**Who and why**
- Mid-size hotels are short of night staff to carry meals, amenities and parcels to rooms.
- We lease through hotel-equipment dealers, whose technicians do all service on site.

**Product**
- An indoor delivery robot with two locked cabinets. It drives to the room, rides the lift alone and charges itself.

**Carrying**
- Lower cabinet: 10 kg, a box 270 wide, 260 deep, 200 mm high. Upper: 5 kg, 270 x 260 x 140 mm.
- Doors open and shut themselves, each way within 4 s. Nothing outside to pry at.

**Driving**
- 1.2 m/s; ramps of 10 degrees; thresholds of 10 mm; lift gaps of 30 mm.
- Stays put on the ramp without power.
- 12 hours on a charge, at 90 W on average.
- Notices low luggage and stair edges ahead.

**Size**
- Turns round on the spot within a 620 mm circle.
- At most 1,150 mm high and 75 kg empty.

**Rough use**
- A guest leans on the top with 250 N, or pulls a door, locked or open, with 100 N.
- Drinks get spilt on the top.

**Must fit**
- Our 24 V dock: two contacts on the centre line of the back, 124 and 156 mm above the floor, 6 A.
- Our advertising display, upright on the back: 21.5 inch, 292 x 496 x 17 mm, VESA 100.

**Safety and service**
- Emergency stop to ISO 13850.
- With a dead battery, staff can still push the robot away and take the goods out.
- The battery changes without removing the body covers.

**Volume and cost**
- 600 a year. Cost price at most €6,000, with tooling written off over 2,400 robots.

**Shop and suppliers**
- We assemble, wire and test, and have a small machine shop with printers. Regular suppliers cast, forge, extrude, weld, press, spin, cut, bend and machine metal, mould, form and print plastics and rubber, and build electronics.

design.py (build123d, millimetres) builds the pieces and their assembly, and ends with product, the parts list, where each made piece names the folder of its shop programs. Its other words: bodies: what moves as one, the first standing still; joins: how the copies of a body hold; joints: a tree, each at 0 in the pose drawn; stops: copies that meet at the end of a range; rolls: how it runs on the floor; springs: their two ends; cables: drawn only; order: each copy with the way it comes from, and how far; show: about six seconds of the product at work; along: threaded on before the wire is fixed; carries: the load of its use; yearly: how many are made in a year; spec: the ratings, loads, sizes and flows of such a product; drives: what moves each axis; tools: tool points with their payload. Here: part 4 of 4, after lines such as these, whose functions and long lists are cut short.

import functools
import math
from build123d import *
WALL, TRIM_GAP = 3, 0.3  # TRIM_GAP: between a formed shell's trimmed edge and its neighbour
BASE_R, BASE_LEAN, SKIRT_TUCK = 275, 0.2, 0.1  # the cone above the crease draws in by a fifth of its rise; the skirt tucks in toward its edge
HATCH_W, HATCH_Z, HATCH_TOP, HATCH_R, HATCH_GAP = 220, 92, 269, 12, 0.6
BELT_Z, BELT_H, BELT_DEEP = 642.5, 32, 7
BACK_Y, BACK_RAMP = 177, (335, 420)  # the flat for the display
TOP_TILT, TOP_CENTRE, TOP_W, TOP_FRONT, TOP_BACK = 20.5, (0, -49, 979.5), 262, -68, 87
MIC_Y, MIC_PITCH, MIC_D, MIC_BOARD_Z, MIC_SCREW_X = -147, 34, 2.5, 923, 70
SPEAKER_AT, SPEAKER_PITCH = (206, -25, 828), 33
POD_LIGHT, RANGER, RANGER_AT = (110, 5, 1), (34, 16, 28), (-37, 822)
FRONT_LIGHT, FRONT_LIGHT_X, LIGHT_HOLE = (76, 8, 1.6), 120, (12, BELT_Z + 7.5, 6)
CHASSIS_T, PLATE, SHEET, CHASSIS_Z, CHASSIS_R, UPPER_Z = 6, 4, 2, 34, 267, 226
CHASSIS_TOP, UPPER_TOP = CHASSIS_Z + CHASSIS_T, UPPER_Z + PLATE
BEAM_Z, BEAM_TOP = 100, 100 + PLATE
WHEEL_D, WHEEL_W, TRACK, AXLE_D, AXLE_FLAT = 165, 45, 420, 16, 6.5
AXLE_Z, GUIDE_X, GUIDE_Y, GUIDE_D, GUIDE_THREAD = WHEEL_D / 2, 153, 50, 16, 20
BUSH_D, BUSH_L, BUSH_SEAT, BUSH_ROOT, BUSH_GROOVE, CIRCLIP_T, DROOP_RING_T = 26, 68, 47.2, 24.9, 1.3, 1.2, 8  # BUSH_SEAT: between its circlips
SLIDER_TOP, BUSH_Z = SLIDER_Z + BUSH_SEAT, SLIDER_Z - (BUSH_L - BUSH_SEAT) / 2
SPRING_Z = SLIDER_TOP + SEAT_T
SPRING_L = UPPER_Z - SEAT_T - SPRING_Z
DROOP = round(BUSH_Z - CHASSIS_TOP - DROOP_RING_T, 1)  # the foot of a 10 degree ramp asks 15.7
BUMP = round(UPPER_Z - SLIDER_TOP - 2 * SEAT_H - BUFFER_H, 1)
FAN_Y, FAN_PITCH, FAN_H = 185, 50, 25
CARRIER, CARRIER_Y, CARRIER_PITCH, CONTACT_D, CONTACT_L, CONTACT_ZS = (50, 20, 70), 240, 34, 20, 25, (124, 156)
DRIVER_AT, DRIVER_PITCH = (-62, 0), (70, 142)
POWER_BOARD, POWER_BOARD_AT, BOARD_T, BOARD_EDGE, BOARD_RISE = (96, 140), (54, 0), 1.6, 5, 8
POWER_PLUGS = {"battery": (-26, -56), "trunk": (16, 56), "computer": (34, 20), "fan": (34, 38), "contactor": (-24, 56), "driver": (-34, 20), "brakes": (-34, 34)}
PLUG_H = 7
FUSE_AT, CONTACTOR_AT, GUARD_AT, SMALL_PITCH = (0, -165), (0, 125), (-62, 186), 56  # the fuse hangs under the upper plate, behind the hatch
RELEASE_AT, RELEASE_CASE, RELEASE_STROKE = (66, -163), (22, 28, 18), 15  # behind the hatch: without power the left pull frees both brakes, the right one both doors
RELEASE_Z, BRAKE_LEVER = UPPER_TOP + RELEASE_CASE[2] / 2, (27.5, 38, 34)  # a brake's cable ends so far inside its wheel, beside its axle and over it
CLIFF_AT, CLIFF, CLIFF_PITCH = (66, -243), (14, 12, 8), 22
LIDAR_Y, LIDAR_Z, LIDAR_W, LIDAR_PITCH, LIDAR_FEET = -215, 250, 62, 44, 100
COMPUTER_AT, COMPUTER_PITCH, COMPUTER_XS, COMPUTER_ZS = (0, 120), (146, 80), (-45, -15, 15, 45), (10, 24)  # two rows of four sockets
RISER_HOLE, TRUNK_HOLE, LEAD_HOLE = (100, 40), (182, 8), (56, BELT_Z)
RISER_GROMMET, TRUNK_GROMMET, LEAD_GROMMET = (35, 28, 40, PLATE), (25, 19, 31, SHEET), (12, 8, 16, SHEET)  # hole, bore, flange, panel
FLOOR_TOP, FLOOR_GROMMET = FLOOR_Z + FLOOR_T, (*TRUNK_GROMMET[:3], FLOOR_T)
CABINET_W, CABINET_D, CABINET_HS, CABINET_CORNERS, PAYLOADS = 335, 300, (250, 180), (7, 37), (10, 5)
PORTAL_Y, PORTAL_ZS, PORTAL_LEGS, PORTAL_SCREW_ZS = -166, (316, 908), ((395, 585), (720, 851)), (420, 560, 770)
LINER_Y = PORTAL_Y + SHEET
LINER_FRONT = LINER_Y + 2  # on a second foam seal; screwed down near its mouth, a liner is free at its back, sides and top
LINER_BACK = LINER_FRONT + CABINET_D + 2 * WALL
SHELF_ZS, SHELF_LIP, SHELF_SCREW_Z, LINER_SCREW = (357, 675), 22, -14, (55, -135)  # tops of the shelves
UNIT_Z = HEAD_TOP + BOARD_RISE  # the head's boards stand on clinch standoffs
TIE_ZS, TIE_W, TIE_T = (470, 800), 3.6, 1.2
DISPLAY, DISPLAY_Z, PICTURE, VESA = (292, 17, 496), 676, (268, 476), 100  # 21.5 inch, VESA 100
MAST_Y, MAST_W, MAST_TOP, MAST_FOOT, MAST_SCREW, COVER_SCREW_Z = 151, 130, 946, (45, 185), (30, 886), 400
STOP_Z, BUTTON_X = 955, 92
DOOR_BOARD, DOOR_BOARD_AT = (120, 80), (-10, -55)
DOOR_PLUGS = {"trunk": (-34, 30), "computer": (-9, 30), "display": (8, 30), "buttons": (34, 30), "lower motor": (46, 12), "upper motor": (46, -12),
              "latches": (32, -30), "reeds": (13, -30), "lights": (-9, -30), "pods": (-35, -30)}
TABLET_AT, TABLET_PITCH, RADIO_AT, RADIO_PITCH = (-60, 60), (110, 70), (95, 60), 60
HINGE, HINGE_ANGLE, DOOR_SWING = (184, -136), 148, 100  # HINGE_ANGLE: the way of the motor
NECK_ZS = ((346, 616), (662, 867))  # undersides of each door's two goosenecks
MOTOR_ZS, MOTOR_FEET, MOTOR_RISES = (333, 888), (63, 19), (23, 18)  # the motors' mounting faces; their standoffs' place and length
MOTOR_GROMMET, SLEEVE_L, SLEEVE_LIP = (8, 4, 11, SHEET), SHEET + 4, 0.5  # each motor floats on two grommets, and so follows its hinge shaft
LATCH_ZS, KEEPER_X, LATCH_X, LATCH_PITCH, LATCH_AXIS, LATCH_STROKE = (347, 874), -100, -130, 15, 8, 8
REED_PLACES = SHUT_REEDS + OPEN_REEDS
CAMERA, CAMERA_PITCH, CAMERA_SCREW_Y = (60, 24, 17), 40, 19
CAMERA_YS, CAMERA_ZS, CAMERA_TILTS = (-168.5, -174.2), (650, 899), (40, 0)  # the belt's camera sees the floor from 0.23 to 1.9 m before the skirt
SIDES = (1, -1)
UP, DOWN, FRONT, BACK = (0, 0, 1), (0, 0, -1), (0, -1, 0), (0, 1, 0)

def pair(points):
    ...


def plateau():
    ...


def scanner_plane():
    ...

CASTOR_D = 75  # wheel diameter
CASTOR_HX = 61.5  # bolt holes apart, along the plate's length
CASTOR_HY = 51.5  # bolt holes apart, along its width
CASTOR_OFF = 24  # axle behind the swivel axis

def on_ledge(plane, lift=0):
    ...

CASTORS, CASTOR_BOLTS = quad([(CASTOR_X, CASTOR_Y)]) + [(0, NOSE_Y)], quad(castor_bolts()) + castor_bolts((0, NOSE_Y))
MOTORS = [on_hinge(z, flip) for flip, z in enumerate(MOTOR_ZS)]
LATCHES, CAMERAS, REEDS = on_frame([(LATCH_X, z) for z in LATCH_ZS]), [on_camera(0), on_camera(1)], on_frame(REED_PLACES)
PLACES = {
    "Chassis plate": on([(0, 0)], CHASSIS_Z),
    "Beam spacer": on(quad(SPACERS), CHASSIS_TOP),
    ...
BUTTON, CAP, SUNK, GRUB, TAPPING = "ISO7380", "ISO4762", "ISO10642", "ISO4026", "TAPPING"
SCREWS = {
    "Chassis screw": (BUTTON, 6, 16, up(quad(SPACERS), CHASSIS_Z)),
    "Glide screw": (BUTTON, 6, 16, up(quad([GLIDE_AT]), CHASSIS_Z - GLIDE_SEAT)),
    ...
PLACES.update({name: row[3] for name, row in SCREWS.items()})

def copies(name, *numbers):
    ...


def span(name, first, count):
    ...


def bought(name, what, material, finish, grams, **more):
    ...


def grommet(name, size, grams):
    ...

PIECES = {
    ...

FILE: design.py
    **bought("Front light", "LED strip 12 V 0.4 W, 8 wide", "polyimide", "white plastic", 2), **bought("Pod light", "LED strip 12 V 0.5 W, 5 wide", "polyimide", "white plastic", 2),
    **bought("Left light", "LED strip 12 V 1.5 W, 8 wide", "polyimide", "white plastic", 8, flexible=True), **bought("Right light", "LED strip 12 V 1.5 W, 8 wide", "polyimide", "white plastic", 8, flexible=True),
    **{k: v for name in ("Trunk tie", "Lead tie") for k, v in bought(name, "cable tie 3.6 x 140, nylon, 180 N", "pa6", "black plastic", 0.7, flexible=True).items()},
    **grommet("Riser grommet", RISER_GROMMET, 6), **grommet("Floor grommet", FLOOR_GROMMET, 3.5), **grommet("Trunk grommet", TRUNK_GROMMET, 3), **grommet("Lead grommet", LEAD_GROMMET, 1),
    **grommet("Motor grommet", MOTOR_GROMMET, 0.5),
    "Castor nut": {"bought": "ISO7040 M8"}, "Reed nut": {"bought": "ISO10511 M3"},
    "Clinch nut": {"bought": "CLINCH M4"},  # those in the stainless door frame are of the hardened stainless grade
    "Door magnet": {"bought": "MAGNET 6x3"}, "Hinge magnet": {"bought": "MAGNET 4x8"},
    "Clinch standoff": {"bought": f"STANDOFF M3x{BOARD_RISE + SHEET}"}, "Long clinch standoff": {"bought": f"STANDOFF M3x{MOTOR_RISES[1] + SHEET}"},
    **{name: {"bought": f"{kind} {'M' * (kind != TAPPING)}{d}x{length}"} for name, (kind, d, length, _) in SCREWS.items()},
}


# ---- What moves

def hinge(name, base, at, axis, **more):
    return {"name": name, "type": "hinge", "on": base, "moves": name, "at": list(at), "axis": list(axis), **more}


def slide(name, at, axis, travel, **more):
    return {"name": name, "type": "slide", "on": "frame", "moves": name, "at": list(at), "axis": list(axis), "range": [0, travel], **more}


def slider_copies(k):
    return [f"{name}-{k}" for name in ("Axle block", "Axle cap", "Hub stator", "Spring seat", "Seat stud")] + span("Ball bush", 2 * k - 1, 2) + span("Circlip", 4 * k - 3, 4) + span("Clamp bolt", 4 * k - 3, 4)


def door_copies(k):
    level = LEVELS[k - 1].title()
    return ([f"{level} {name}-1" for name in ("door", "panel", "shaft")] + [f"{name}-{k}" for name in ("Keeper", "Door magnet", "Hinge magnet", "Collar", "Collar set screw", "Gear motor shaft")]
            + [c for name in ("Gooseneck", "Hinge spacer", "Inner race", "Neck set screw", "Keeper screw") for c in span(name, 2 * k - 1, 2)]
            + [c for name in ("Door screw", "Neck screw") for c in span(name, 4 * k - 3, 4)])


HANDS, LEVELS, X_AXIS = ("left", "right"), ("lower", "upper"), (1, 0, 0)
BODIES, JOINTS, STOPS, DRIVES = {"frame": ["Chassis plate-1"]}, [], [], []
for k, (hand, s) in enumerate(zip(HANDS, SIDES), 1):
    BODIES[f"{hand} slider"], BODIES[f"{hand} wheel"] = slider_copies(k), [f"Hub rotor-{k}", f"Tyre-{k}"]
    JOINTS += [slide(f"{hand} slider", (s * GUIDE_X, 0, BUSH_Z + BUSH_L / 2), UP, BUMP, range=[-DROOP, BUMP]), hinge(f"{hand} wheel", f"{hand} slider", (s * TRACK / 2, 0, AXLE_Z), X_AXIS)]
    STOPS += [{"joint": f"{hand} slider", "at": -DROOP, "between": [f"Ball bush-{2 * k}", f"Droop ring-{2 * k}"]}, {"joint": f"{hand} slider", "at": BUMP, "between": [f"Spring seat-{k}", f"Buffer-{k}"]}]
    DRIVES += [{"joint": f"{hand} wheel", "by": [f"Hub stator-{k}", f"Hub rotor-{k}"], "rated": 8, "peak": 15, "speed": 1200, "brake": True}]
for k, (x, y) in enumerate(CASTORS, 1):
    BODIES[f"swivel {k}"], BODIES[f"castor {k}"] = [f"Castor fork-{k}"], [f"Castor wheel-{k}"]
    JOINTS += [hinge(f"swivel {k}", "frame", (x, y, BEAM_Z), UP), hinge(f"castor {k}", f"swivel {k}", (x, y + CASTOR_OFF, CASTOR_D / 2), X_AXIS)]
for k, level in enumerate(LEVELS, 1):
    BODIES[f"{level} door"], BODIES[f"{level} bolt"] = door_copies(k), [f"Latch bolt-{k}"]
    JOINTS += [hinge(f"{level} door", "frame", (*HINGE, sum(NECK_ZS[k - 1]) / 2), UP, range=[0, DOOR_SWING], after={f"{level} bolt": LATCH_STROKE}),
               slide(f"{level} bolt", (LATCH_X, LINER_Y + LATCH_AXIS, LATCH_ZS[k - 1]), (-1, 0, 0), LATCH_STROKE)]
    STOPS += [{"joint": f"{level} door", "at": DOOR_SWING, "between": [f"Gooseneck-{2 * k}", f"Stop pin-{2 * k}"]}]
    DRIVES += [{"joint": f"{level} door", "by": [f"Gear motor-{k}", f"Gear motor shaft-{k}"], "rated": 1.5, "peak": 3, "speed": 36},
               {"joint": f"{level} bolt", "by": [f"Latch-{k}", f"Latch bolt-{k}"], "rated": 3, "peak": 8, "speed": 80}]
for k, (name, (x, y)) in enumerate(zip(("brake release", "door release"), pair([RELEASE_AT])), 1):
    BODIES[name] = [f"Release ring-{k}"]
    JOINTS += [slide(name, (x, y, RELEASE_Z), FRONT, RELEASE_STROKE, holds_by=[f"Release pull-{k}", f"Release ring-{k}"])]
BODIES["stop"], BODIES["fan"] = ["Stop head-1"], ["Fan rotor-1"]
JOINTS += [slide("stop", (0, BACK_Y, STOP_Z), FRONT, 4, holds_by=["Stop body-1", "Stop head-1"]), hinge("fan", "frame", (0, FAN_Y, BEAM_TOP), UP)]


def joined(how, firsts, seconds):
    return [[a, b, how] for a, b in zip(firsts, seconds * len(firsts) if len(seconds) == 1 else seconds)]


PODS, SHELLS = ["Left pod-1", "Right pod-1"], ["Left shell-1", "Right shell-1"]
# Only spacers and magnets are glued; seals, pads, screen, lights, lenses, diffusers, windows, filter, sensors and antennas hold by double-sided tape and peel off for service
JOINS = [
    *joined("snap", copies("Circlip"), copies("Ball bush", 1, 1, 2, 2, 3, 3, 4, 4)),
    *joined("press", copies("Charging contact"), ["Contact carrier-1"]),
    *joined("press", copies("Outer race") + copies("Stop pin"), copies("Bearing block") * 2),
    *joined("press", copies("Clinch standoff") + copies("Long clinch standoff"), ["Top deck-1"]),
    *joined("press", copies("Clinch nut"), copies("Shelf", 1, 1, 2, 2) + ["Display post-1"] * 4 + copies("Top clip") + ["Door frame-1"] * 6),
    *joined("tie", copies("Trunk tie") + copies("Lead tie"), copies("Upright", 3, 3, 2, 2)),
    *joined("glue", copies("Hinge spacer"), copies("Gooseneck")),
    *joined("glue", copies("Battery pad"), copies("Battery strap")),
    *joined("glue", copies("Lower seal") + copies("Upper seal") + copies("Front light"), ["Door frame-1"]),
    *joined("glue", copies("Door magnet") + copies("Hinge magnet"), ["Lower panel-1", "Upper panel-1", *copies("Gooseneck", 2, 3)]),
    *joined("glue", ["Buckle-1", "Visor-1", "Vent filter-1"], ["Front diffuser-1", "Brow-1", "Front base shell-1"]),
    *joined("glue", ["Left light-1", "Right light-1", "Left diffuser-1", "Right diffuser-1"], SHELLS * 2),
    *joined("glue", copies("Pod lens") + copies("Range sensor") + copies("Pod light"), PODS * 2 + copies("Pod lens")),
    *joined("glue", ["Scanner-1", "Screen gasket-1", *copies("Antenna")], ["Top-1"]),
    *joined("glue", ["Touchscreen-1"], ["Screen gasket-1"]),
]


# ---- The order of assembly

def put(what, way=None, travel=60):
    """One step: a piece's name for all its copies, a list of copies, or a group."""
    what = what if isinstance(what, list) else [what] if what.startswith("@") else copies(what)
    return [{"put": what, **({"from": [round(v, 4) + 0 for v in Vector(way)], "travel": travel} if way is not None else {})}]


def along(name, *numbers, travel=None, back=False):
    """Steps that bring copies in along their own axes: one step for each way."""
    ways = {}
    for k in numbers or range(1, len(PLACES[name]) + 1):
        axis = PLACES[name][k - 1].z_axis.direction * (-1 if back else 1)
        ways.setdefault(tuple(round(v, 4) + 0 for v in axis), []).append(f"{name}-{k}")
    return [step for way, some in ways.items() for step in put(some, way, travel or (SCREWS[name][2] + 4 if name in SCREWS else 30))]


def run(first, count):
    return range(first, first + count)


def group(name, *steps, way=None, travel=100, **how):
    """What is built on the bench, and the step that brings it in."""
    return [{"group": name, "steps": [s for some in steps for s in some]}, {**put(f"@{name}", way, travel)[0], **how}]


def beam_group(k):
    at_this_end = lambda name: [n for n, place in enumerate(PLACES[name], 1) if (place.position.Y > 0) == (k == 2)]
    steps = [put(("Front beam", "Castor beam")[k - 1]), put(span("Base post", 2 * k - 1, 2) + span("Cover post", 2 * k - 1, 2), UP), along("Post screw", *at_this_end("Post screw"))]
    for n in at_this_end("Castor plate"):
        swivel = PLACES["Castor plate"][n - 1].position
        steps += [put([f"Castor {part}-{n}" for part in ("plate", "fork", "wheel")], DOWN)]
        for s in SIDES:
            beside = [m for m, (x, y) in enumerate(CASTOR_BOLTS, 1) if s * (x - swivel.X) == CASTOR_HY / 2 and abs(y - swivel.Y) == CASTOR_HX / 2]
            steps += [put(copies("Castor nut", *beside), (s, 0, 0), 20), along("Castor bolt", *beside)]
    if k == 1:
        steps += [along("Cliff sensor"), along("Cliff screw")]
    else:
        steps += [group("contacts", put("Contact carrier"), along("Charging contact"), along("Ring terminal"), along("Lock washer"), along("Contact screw"), way=UP), along("Carrier screw"),
                  put(["Fan-1", "Fan rotor-1"], UP), along("Fan screw"), along("Charge guard"), along("Fuse screw", 3, 4),
                  *[put([plate], DOWN) for plate in copies("Ballast plate") + copies("Ballast foot")], along("Ballast screw")]
    return group(f"beam {k}", *steps, way=UP, travel=150)


def slider_group(k):
    first = 4 * k - 3
    return group(f"slider {k}", put([f"Axle block-{k}"]), along("Ball bush", *run(2 * k - 1, 2), travel=70), along("Circlip", first, first + 2), along("Circlip", first + 1, first + 3, back=True),
                 put([f"Hub stator-{k}", f"Hub rotor-{k}", f"Tyre-{k}"], DOWN), put([f"Axle cap-{k}"], DOWN), along("Clamp bolt", *run(first, 4)),
                 group(f"seat {k}", put([f"Spring seat-{k}"]), along("Seat stud", k), way=UP), way=UP, travel=240)


def motor_group(k):
    two = run(2 * k - 1, 2)
    return group(f"motor {k}", put([f"Motor plate-{k}"]), along("Motor grommet", *two), along("Motor sleeve", *two), put([f"Gear motor-{k}", f"Gear motor shaft-{k}"], (DOWN, UP)[k - 1]),
                 along("Motor screw", *run(4 * k - 3, 4)), way=UP) + along("Motor plate screw", *two)


def door_steps(k):
    """A jig holds the door on its seal until the shaft is in; the shaft's cross hole, which lies in line with its dimples, shows how to turn it."""
    level, two, four = LEVELS[k - 1].title(), run(2 * k - 1, 2), run(4 * k - 3, 4)
    steps = group(f"door {k}", put(f"{level} panel"), put([f"Door magnet-{k}"], BACK, 10), put(copies("Gooseneck", *two), BACK), along("Neck screw", *four), put([f"Hinge magnet-{k}"], UP, 15),
                  along("Hinge spacer", two[0]), along("Hinge spacer", two[1], back=True), put([f"Keeper-{k}"], BACK), along("Keeper screw", *two), put(f"{level} door", FRONT), along("Door screw", *four),
                  way=FRONT, travel=120, aside={f"Latch bolt-{k}": [-LATCH_STROKE, 0, 0]})
    for n in two:
        way = DOWN if n % 2 else UP
        steps += group(f"bearing {n}", put([f"Bearing block-{n}"]), put([f"Outer race-{n}", f"Inner race-{n}"], way, 20), put([f"Stop pin-{n}"], way, 20), way=X_AXIS) + along("Block screw", *run(2 * n - 1, 2))
    return steps + put(f"{level} shaft", UP, 560) + along("Neck set screw", *two)


def side_group(k):
    side, out = HANDS[k - 1].title(), (SIDES[k - 1], 0, 0)
    pod = group(f"pod {k}", put(f"{side} pod"), put([f"Range sensor-{k}"], Vector(out) * -1),
                group(f"lens {k}", put([f"Pod lens-{k}"]), along("Pod light", k, back=True), way=PLACES["Pod lens"][k - 1].z_axis.direction, travel=30), way=out)
    return (group(f"side {k}", put(f"{side} shell"), pod, along("Pod screw", *run(2 * k - 1, 2)), along("Speaker", k, back=True), along("Speaker screw", *run(4 * k - 3, 4)), way=out, travel=130)
            + along("Shell screw", *run(2 * k - 1, 2)) + along("Shoulder fixing", *run(2 * k - 1, 2)) + put(f"{side} light", out) + put(f"{side} diffuser", out))


def camera_group(k):
    two = run(2 * k - 1, 2)
    return group(f"camera {k}", put(("Belt bracket", "Visor bracket")[k - 1]), along("Camera", k), along("Camera screw", *two), way=BACK, travel=50) + along("Camera foot screw", *two)


# With the chassis on blocks the wheels hang, and the upper plate presses each spring by only 1.6; the leads are laid as their units go in
ORDER = [
    *put("Chassis plate"), *put("Beam spacer", UP), *along("Chassis screw"), *put("Glide", DOWN), *along("Glide screw"), *put("Guide shaft", UP), *along("Guide screw", 1, 2, 3, 4), *put("Droop ring", UP, 190),
    *put(["Servo driver-1", "Contactor-1"], UP), *along("Driver screw"), *along("Board standoff"), *put("Power board", UP), *along("Power board screw"),
    *beam_group(1), *beam_group(2), *along("Beam screw"), *slider_group(1), *slider_group(2),
    *put("Battery tray", UP), *put("Battery", UP, 130),
    *[step for k in (1, 2) for step in group(f"strap {k}", put([f"Battery strap-{k}"]), put([f"Battery pad-{k}"], DOWN), way=UP, travel=110)], *along("Strap screw"), *put("Suspension spring", UP),
    *group("upper plate", put("Upper plate"), along("Riser grommet"), along("Main fuse"), along("Fuse screw", 1, 2), *[put([f"Release pull-{k}", f"Release ring-{k}"], UP) for k in (1, 2)], along("Release screw"),
           along("Spring seat", 3, 4), along("Seat screw"), along("Buffer"), put("Slot post", UP), along("Slot post screw"), way=UP), *along("Plate screw"), *along("Guide screw", 5, 6, 7, 8),
    *put("Computer", UP), *along("Computer screw"), *put("Deck", UP, 80), *along("Deck screw"),
    *group("floor", put("Body floor"), put(copies("Hinge upright") + copies("Upright"), UP), along("Upright screw"), put("Rim", DOWN), along("Rim screw"), along("Floor grommet"), way=UP), *along("Floor screw"),
    *along("Motor standoff"), *motor_group(1),
    *[step for k in (1, 2) for step in group(f"shelf {k}", put([f"Shelf-{k}"]), along("Clinch nut", 2 * k - 1, 2 * k), way=FRONT, travel=330)],
    *along("Shelf screw"), *along("Collar", 1), *put(["Lower liner-1", "Upper liner-1"], FRONT, 330), {"put": copies("Liner screw"), "path": [[0, 0, 25], [0, -80, 0]]},
    *group("top deck", put("Top deck"), along("Trunk grommet"), put(copies("Clinch standoff") + copies("Long clinch standoff"), DOWN, 30), way=UP), *along("Top deck screw"),
    *group("display", put("Display post"), along("Clinch nut", *run(5, 4)), put("Display", BACK), along("Display screw"), path=[[0, 0, 8], [0, 120, 0]]), *along("Mast screw"),
    *group("door frame", put("Door frame"), along("Clinch nut", *run(13, 6)), along("Lead grommet"),
           *[put([f"Latch-{k}", f"Latch bolt-{k}"], BACK) for k in (1, 2)], along("Latch screw"), camera_group(1), camera_group(2), along("Reed switch"), along("Reed screw"), along("Reed nut"),
           put(["Lower seal-2", "Upper seal-2"], BACK), put(["Lower seal-1", "Upper seal-1", *copies("Front light")], FRONT),
           put("Front diffuser", FRONT), along("Belt screw"), put("Buckle", FRONT), put("Brow", FRONT), along("Brow screw"), put("Visor", FRONT), way=FRONT), *along("Frame screw"),
    {"put": ["Sill-1"], "path": [[0, -2, 0], [0, 0, 7.2], [0, -100, 0]]}, *along("Sill screw"),
    *door_steps(1), *along("Collar set screw", 1), *door_steps(2), *put(["Collar-2"], UP), *motor_group(2), *along("Collar set screw", 2),
    {"put": copies("Trunk tie") + copies("Lead tie"), "in_place": "tied"}, *side_group(1), *side_group(2),
    *put("Door board", UP), *along("Door board screw"), *put(["Interface computer-1", "Lift radio-1"], UP), *along("Head screw"),
    *group("rear cover", put("Rear cover"), put(["Stop body-1", "Stop head-1"], BACK), put(["Power button-1", "Brake button-1"], BACK), put(copies("Stop nut") + copies("Button nut"), FRONT), way=BACK),
    *group("top", put("Top"), along("Screen gasket"), along("Touchscreen"), along("Scanner"), put("Microphones", DOWN), along("Microphone screw"), along("Antenna", back=True),
           *[group(f"clip {k}", put([f"Top clip-{k}"]), along("Clinch nut", 8 + k), way=DOWN) for k in run(1, 4)], along("Clip screw"), along("Visor clip screw"), way=UP),
    *along("Cover screw"), *along("Rear clip screw"),
    *group("front base shell", put("Front base shell"), put("Vent filter", BACK), way=FRONT, travel=290), *put("Rear base shell", BACK, 290), *along("Base screw"),
    *group("lidar", put("Lidar bracket"), put("Lidar", UP), along("Lidar screw"), path=[[0, 0, -34], [0, -100, 0]]), *along("Bracket screw"),
    {"put": ["Hatch-1"], "turn": {"at": [0, -BASE_R, HATCH_Z], "axis": [1, 0, 0], "angle": 6}, "path": [[0, -0.9, 9], [0, -60, 0]]}, *along("Hatch screw"),
]

# ---- The harness

def cable(d, colour, *points, start="frame", bend=8):
    """A lead along the straight runs between points, bent at over three diameters' radius."""
    corners = [Vector(p) for p in points]
    ways = [(b - a).normalized() for a, b in zip(corners, corners[1:])]
    through = [(corners[0], ways[0])]
    for corner, a, b in zip(corners[1:], ways, ways[1:]):
        reach = max(3.1 * d, bend) * math.tan(math.radians(a.get_angle(b)) / 2)
        through += [(corner - a * reach, a), (corner + b * reach, b)]
    through.append((corners[-1], ways[-1]))
    return {"d": d, "finish": f"{colour} rubber", "through": [["frame" if k else start, [round(v, 1) for v in p], [round(v, 3) for v in way]] for k, (p, way) in enumerate(through)]}


def power_plug(name, z=88):
    """A socket of the power board, and the point over it where its lead turns."""
    x, y = Vector(POWER_BOARD_AT).X + POWER_PLUGS[name][0], Vector(POWER_BOARD_AT).Y + POWER_PLUGS[name][1]
    return [(x, y, CHASSIS_TOP + BOARD_RISE + BOARD_T + PLUG_H), (x, y, z)]


def door_plug(name, z=902):
    x, y = Vector(DOOR_BOARD_AT).X + DOOR_PLUGS[name][0], Vector(DOOR_BOARD_AT).Y + DOOR_PLUGS[name][1]
    return [(x, y, UNIT_Z + BOARD_T + PLUG_H), (x, y, z)]


def port(k, z=912):
    """The way into a socket of the interface computer: 0 to 3 face the front, 4 to 7 the back."""
    x, out = TABLET_AT[0] - 36 + 24 * (k % 4), (-1, 1)[k // 4]
    return [(x, TABLET_AT[1] + out * 58, z), (x, TABLET_AT[1] + out * 58, UNIT_Z + 7), (x, TABLET_AT[1] + out * 38, UNIT_Z + 7)]


def socket(k, y=44):
    """The way into a socket of the navigation computer: 0 to 3 are the lower row."""
    return [(COMPUTER_XS[k % 4], at, UPPER_TOP + COMPUTER_ZS[k // 4]) for at in (y, COMPUTER_AT[1] - 54)]


def shaft_way(side, dx, dy, z0, z1):
    """Two points of the upright way beside the liners, through the holes of floor and top deck."""
    return [(side * TRUNK_HOLE[0] + dx, TRUNK_HOLE[1] + dy, z) for z in (z0, z1)]


def tied_way(side, loose, tight, z0, z1):
    """The same way, drawn to the rear upright between its ties."""
    low, high = TIE_ZS
    return shaft_way(side, *loose, z0, low - 70) + shaft_way(side, *tight, low - 25, high + 12) + shaft_way(side, *loose, high + 50, z1)


def driver_plug(x, y, z=92):
    return [(DRIVER_AT[0] + x, y, z), (DRIVER_AT[0] + x, y, CHASSIS_TOP + 32)]


def motor_tail(k):
    return [tuple((MOTORS[k] * Pos(x, 0, -12.5)).position) for x in (-72.5, -90)]


def pod_leads(s):
    lamp, hole = PLACES["Pod light"][SIDES.index(s)].position, [(s * 226, -40, 905), (s * 196, -40, 905)]
    return [cable(2, "black", *door_plug("pods", 912), *hole[::-1], (s * 232, -30, 906), tuple(lamp)),
            cable(2.5, "grey", *door_plug("pods", 908), *hole[::-1], (s * 240, -40, 880), (s * 240, -40, RANGER_AT[1] + RANGER[2])),
            cable(2, "black", *door_plug("lights", 906), *shaft_way(s, 6.5 * s, -2, 906, LIGHT_HOLE[1]), (s * 201, *LIGHT_HOLE[:2])),
            *[cable(1.5, colour, (s * 188, SPEAKER_AT[1], SPEAKER_AT[2] + t), (s * 177, SPEAKER_AT[1], SPEAKER_AT[2] + t), *shaft_way(s, -7 * s, t - 1, 835, 900 + t), *port(3, 900 + t))
              for colour, t in zip(("red", "black"), SIDES)]]


def pull_end(side, dx):
    return [(side * RELEASE_AT[0] + dx, RELEASE_AT[1] + RELEASE_CASE[1] / 2 + y, RELEASE_Z) for y in (45, 0)]


def release_cable(level, dx, *way):
    """From a latch's tail down the trunk to its pull behind the hatch; wire, sheath and end stops are one line"""
    return cable(2.5, "orange", (LATCH_X - 21, LINER_Y + LATCH_AXIS, LATCH_ZS[level]), *way, *pull_end(-1, dx), start=f"{LEVELS[level]} bolt", bend=15)


def wheel_leads(hand, s):
    """A brake's release cable, up through the upper plate; its coil's lead; and the lead of the cliff sensor on that side."""
    x, y = s * (TRACK / 2 - BRAKE_LEVER[0]), s * BRAKE_LEVER[1]
    cliff, riser = s * CLIFF_AT[0], (s * (RISER_HOLE[0] - 6), RISER_HOLE[1] - 8)
    return [cable(2.5, "orange", (x, y, AXLE_Z + BRAKE_LEVER[2]), (x, y, 185), (x + s * 25, y, 215), (x + s * 25, y, 256), (s * 130, y - 20, 250), *pull_end(1, 3 * s), start=f"{hand} slider", bend=20),
            cable(3, "black", (x, -s * 28, AXLE_Z + 15), (x, -s * 28, 160), (s * 112, -s * 28, 160), (s * 112, -s * 28, 96), *power_plug("brakes", 96)[::-1], start=f"{hand} slider"),
            cable(2.5, "grey", (cliff, CLIFF_AT[1] + CLIFF[1] / 2, 95), (cliff, -70, 95), (*riser, 95), (*riser, UPPER_TOP + COMPUTER_ZS[0]), *socket(1 + (s > 0), riser[1]))]


# Rails
#   24 V, 40 A: battery > main fuse > contactor > servo driver (2 x 14 A, 18 A peak); the driver feeds each hub's winding and encoder through one lead
#   24 V, 6 A charge: dock contacts > charge guard, which keeps them dead off the dock > the battery's protection board
#   24 V, 7 A: main fuse > two short AWG 16 cores, the largest that a VH plug takes > power board, through its own fuse > converter, and up the trunk to the door board and the buttons
#   24 V, 0.83 A: the driver's brake output, or the brake button from the unswitched rail > a diode each on the power board > both brake coils
#   24 V, 2.1 A behind the power button: display (0.75 A), and the stop button's two channels
#     first channel: back down the trunk to the contactor's coil, the driver's quick-stop input and the fan (0.17 A)
#     second channel: door board > two bridges (gear motors, held to 0.36 A) and two switches (latches, 0.2 A)
#   12 V, 3 A: power board > navigation computer, and through its leads the lidar, cameras and cliff sensors (1.9 A);  12 V, 3 A: door board > interface computer, lights (1.6 A)
#   5 V, 0.1 A: door board > its controller, Hall encoders, reed switches, range sensors;  5 V USB: interface computer > touchscreen, scanner, microphones, radio
# Switched off, the power button's second pole also shuts both converters down
# At the stop button the driver slows the wheels at 1.5 m/s2; then the contactor drops and the spring brakes close
# The brake button frees a robot that is stopped or switched off, and the brake release ring one whose battery is dead
# Red and black leads of the 24 V rail and the loudspeakers are single cores; every other lead holds all the cores of its unit, and each core has a pin of its own
CABLES = [
    cable(5, "red", (66, -125, 203), (66, FUSE_AT[1], 212), (21, FUSE_AT[1], 212)),
    cable(5, "red", (-8, FUSE_AT[1] + 12, 214), (-8, -110, 214), (103, -60, 214), (103, -60, 80), (-4, -60, 80), (-4, -25, 54), (-4, 107, 54)),
    cable(5, "red", (-21, 118, 64), (-50, 118, 64), (-50, 72, 92), *driver_plug(12, 45)),
    cable(5, "black", (80, -100, 203), (96, -100, 203), (96, -45, 203), (96, -45, 92), *driver_plug(24, 45)),
    cable(3, "red", *power_plug("battery", 76), (3, -25, 76), (3, 70, 76), (8, 90, 58), (8, 107, 58)),
    cable(3, "black", *power_plug("battery", 88), *driver_plug(30, 45, 88)),
    cable(3, "red", (-17.8, 227, CONTACT_ZS[1]), (GUARD_AT[0], 227, CONTACT_ZS[1]), (GUARD_AT[0], 198, CONTACT_ZS[1]), (GUARD_AT[0], 198, BEAM_TOP + 22)),
    cable(3, "red", (GUARD_AT[0], 172, BEAM_TOP + 22), (GUARD_AT[0], 172, 207), (60, 60, 207), (60, -75, 207)),
    cable(3, "black", (17.8, 227, CONTACT_ZS[0]), (55, 227, CONTACT_ZS[0]), (70, 145, 204), (70, -75, 204)),
    cable(7, "black", (132, 0, AXLE_Z), (100, 0, AXLE_Z), (60, -30, 76), (10, -10, 95), *driver_plug(24, 0, 95), start="left slider"),
    cable(7, "black", (-132, 0, AXLE_Z), (-108, 0, AXLE_Z), (-95, -25, 95), *driver_plug(12, -45, 95), start="right slider"),
    *[lead for hand, s in zip(HANDS, SIDES) for lead in wheel_leads(hand, s)],
    cable(2.5, "black", *power_plug("fan", 80), (96, 60, 90), (96, 60, 118), (96, 150, 118), (30, 170, 118)),
    cable(2.5, "black", *power_plug("contactor", 76), (36, 118, 76), (36, 118, 56), (21, 118, 56)),

    cable(3, "grey", *power_plug("driver", 84), *driver_plug(-10, 0, 84)),
    cable(4, "black", *power_plug("computer", 80), (108, 36, 92), (108, 36, 242), *socket(3, 40)),
    cable(4, "blue", (20, LIDAR_Y + LIDAR_W / 2, 258), (20, -160, 258), (24, -120, 254), *socket(7, 30)),
    cable(3, "green", *driver_plug(-26, 45, 90)[::-1], (-108, 33, 90), (-108, 33, 242), *socket(0)),
    cable(10, "black", *power_plug("trunk", 90), (-100, 48, 90), (-100, 48, 255), *tied_way(-1, (-1, 4.3), (0, 17), 262, 922), *door_plug("trunk", 922)[::-1]),
    cable(4.5, "blue", *socket(4)[::-1], *tied_way(-1, (0, -6.5), (0, 9.7), 275, 912), *port(0, 912)),
    release_cable(0, -3, (-180, -156, LATCH_ZS[0]), (-195, -110, LATCH_ZS[0]), (-195, -25, LATCH_ZS[0]), *shaft_way(-1, -4, -6, 335, 245)),
    release_cable(1, 3, (-170, -156, LATCH_ZS[1]), (-170, -110, 890), *tied_way(-1, (4.4, -5.5), (4.3, 11.3), 245, 890)[::-1]),
    cable(4, "black", *motor_tail(0), (120, -30, 322), *tied_way(1, (0, -6), (0, 20), 322, 902), *door_plug("lower motor")[::-1]),
    cable(4, "black", *motor_tail(1), *door_plug("upper motor", 900.5)[::-1]),
    cable(2.5, "red", (LATCH_X, -156, LATCH_ZS[0] - 7), (LATCH_X, -156, 326), *tied_way(1, (-3, 2), (-3.3, 20.7), 326, 910), *door_plug("latches", 910)[::-1]),
    cable(2.5, "red", (LATCH_X, -148, LATCH_ZS[1]), (LATCH_X, -130, LATCH_ZS[1]), (-60, -115, 898), *door_plug("latches", 898)[::-1]),
    cable(3.5, "black", *[tuple((CAMERAS[0] * Pos(x, 12, 0)).position) for x in (-30, -45)], (-45, -120, 640), *shaft_way(-1, -6.5, -2.5, 640, 270), *socket(5, 26)),
    cable(3.5, "black", (0, CAMERA_YS[1] + CAMERA[1], CAMERA_ZS[1]), (0, -122, CAMERA_ZS[1]), (-90, -100, 916), *tied_way(-1, (4, -1.5), (2, 5.5), 266, 916)[::-1], *socket(6, 20)),
    *[cable(2, "grey", (x, LINER_Y + 6, z), (x, -140, z), (110, -100, 634), *shaft_way(1, 6, 4, 634, 904), *door_plug("reeds", 904)[::-1]) for x, z in REED_PLACES],
    *[cable(2, "black", (s * 83, PORTAL_Y - 2, BELT_Z), (s * 75, PORTAL_Y - 6, BELT_Z + 9), (s * LEAD_HOLE[0], PORTAL_Y - 10, BELT_Z), (s * LEAD_HOLE[0], -125, BELT_Z),
            *shaft_way(1, 1, 5, 638, 906), *door_plug("lights", 906)[::-1]) for s in SIDES],
    *pod_leads(1), *pod_leads(-1),
    cable(4, "black", *door_plug("computer", 912), *port(2)),
    cable(4, "black", *door_plug("display", 912), (85, 110, 940), (85, MAST_Y + 14, 940), (85, MAST_Y + 14, DISPLAY_Z + DISPLAY[2] / 2)),
    cable(5, "black", (-110, MAST_Y + 14, DISPLAY_Z + DISPLAY[2] / 2), (-110, MAST_Y + 14, 942), *port(4, 942)),
    cable(4, "yellow", *door_plug("buttons", 920), (0, 100, STOP_Z), (0, BACK_Y - 44, STOP_Z)),
    *[cable(3.5, "grey", *door_plug("buttons", 916), (x, 110, STOP_Z), (x, BACK_Y - 28, STOP_Z)) for x in (BUTTON_X, -BUTTON_X)],
    cable(3, "black", tuple((PLACES["Touchscreen"][0] * Pos(0, 35, -5)).position), (0, -10, 950), (-60, 60, 935), *port(5, 925)),
    cable(3, "black", tuple((on_ledge(scanner_plane()) * Pos(0, 0, -22)).position), (150, -20, 925), *port(7, 915)),
    cable(2.5, "black", (20, MIC_Y + 6, MIC_BOARD_Z - 1), (20, -115, MIC_BOARD_Z - 1), *port(1, 920)),
    cable(3, "black", (RADIO_AT[0], RADIO_AT[1] + 20, UNIT_Z + 10), (RADIO_AT[0], 110, UNIT_Z + 10), (40, 118, 912), *port(6)),
    *[cable(1.2, "grey", tuple(antenna.position), (antenna.position.X, 30, 950), (x, 60, 920), (x, 60, z))
      for antenna, (x, z) in zip(PLACES["Antenna"], [(-95, UNIT_Z + 14), (-25, UNIT_Z + 14), (RADIO_AT[0], UNIT_Z + 18)])],
]

product = {
    "name": "Hotel delivery robot",
    "yearly": 600,
    "pieces": PIECES,
    "bodies": BODIES,
    "joins": JOINS,
    "joints": JOINTS,
    "stops": STOPS,
    "drives": DRIVES,
    "springs": [{"copy": f"Suspension spring-{k}", "from": ["frame", [s * GUIDE_X, 0, SPRING_Z + SPRING_L]], "to": [f"{hand} slider", [s * GUIDE_X, 0, SPRING_Z]]} for k, (hand, s) in enumerate(zip(HANDS, SIDES), 1)],
    "rolls": {"along": list(FRONT), "wheels": [[f"{hand} wheel", f"Tyre-{k}"] for k, hand in enumerate(HANDS, 1)] + [[f"castor {k}", f"Castor wheel-{k}"] for k in run(1, len(CASTORS))]},
    "tools": [{"on": f"{level.title()} liner-1", "at": [0, (LINER_FRONT + LINER_BACK) / 2, z + WALL], "payload_kg": kg} for level, z, kg in zip(LEVELS, SHELF_ZS, PAYLOADS)],
    "carries": [{"on": [f"{level.title()} liner-1"], "newtons": 10 * kg} for level, kg in zip(LEVELS, PAYLOADS)],
    "cables": CABLES,
    "order": ORDER,
    "show": [{"move": {"roll": 500}, "seconds": 1.8}, {"light": True, "seconds": 0.3}, {"move": {"upper bolt": LATCH_STROKE, "lower bolt": LATCH_STROKE}, "seconds": 0.3},
             {"move": {"upper door": DOOR_SWING, "lower door": DOOR_SWING}, "seconds": 2.8}, {"move": {"upper door": 0, "lower door": 0}, "seconds": 2.8},
             {"move": {"upper bolt": 0, "lower bolt": 0}, "seconds": 0.3}],
    "spec": {"size": [550, 550, 1000], "grams": 73500, "volts": 24, "watts": 90, "run_hours": 12,  # 63 W standing and 53 W more while it drives, half the time: 90 % of the 1210 Wh that an aged pack still holds
             "loads": [{"on": "Top-1", "newtons": 250, "way": list(DOWN), "at": [round(v) for v in plateau().from_local_coords((0, TOP_BACK))]},  # someone leans on the ridge, or tugs at a locked door
                       *[{"on": f"{level.title()} door-1", "newtons": 100, "way": list(FRONT)} for level in LEVELS]]},
}
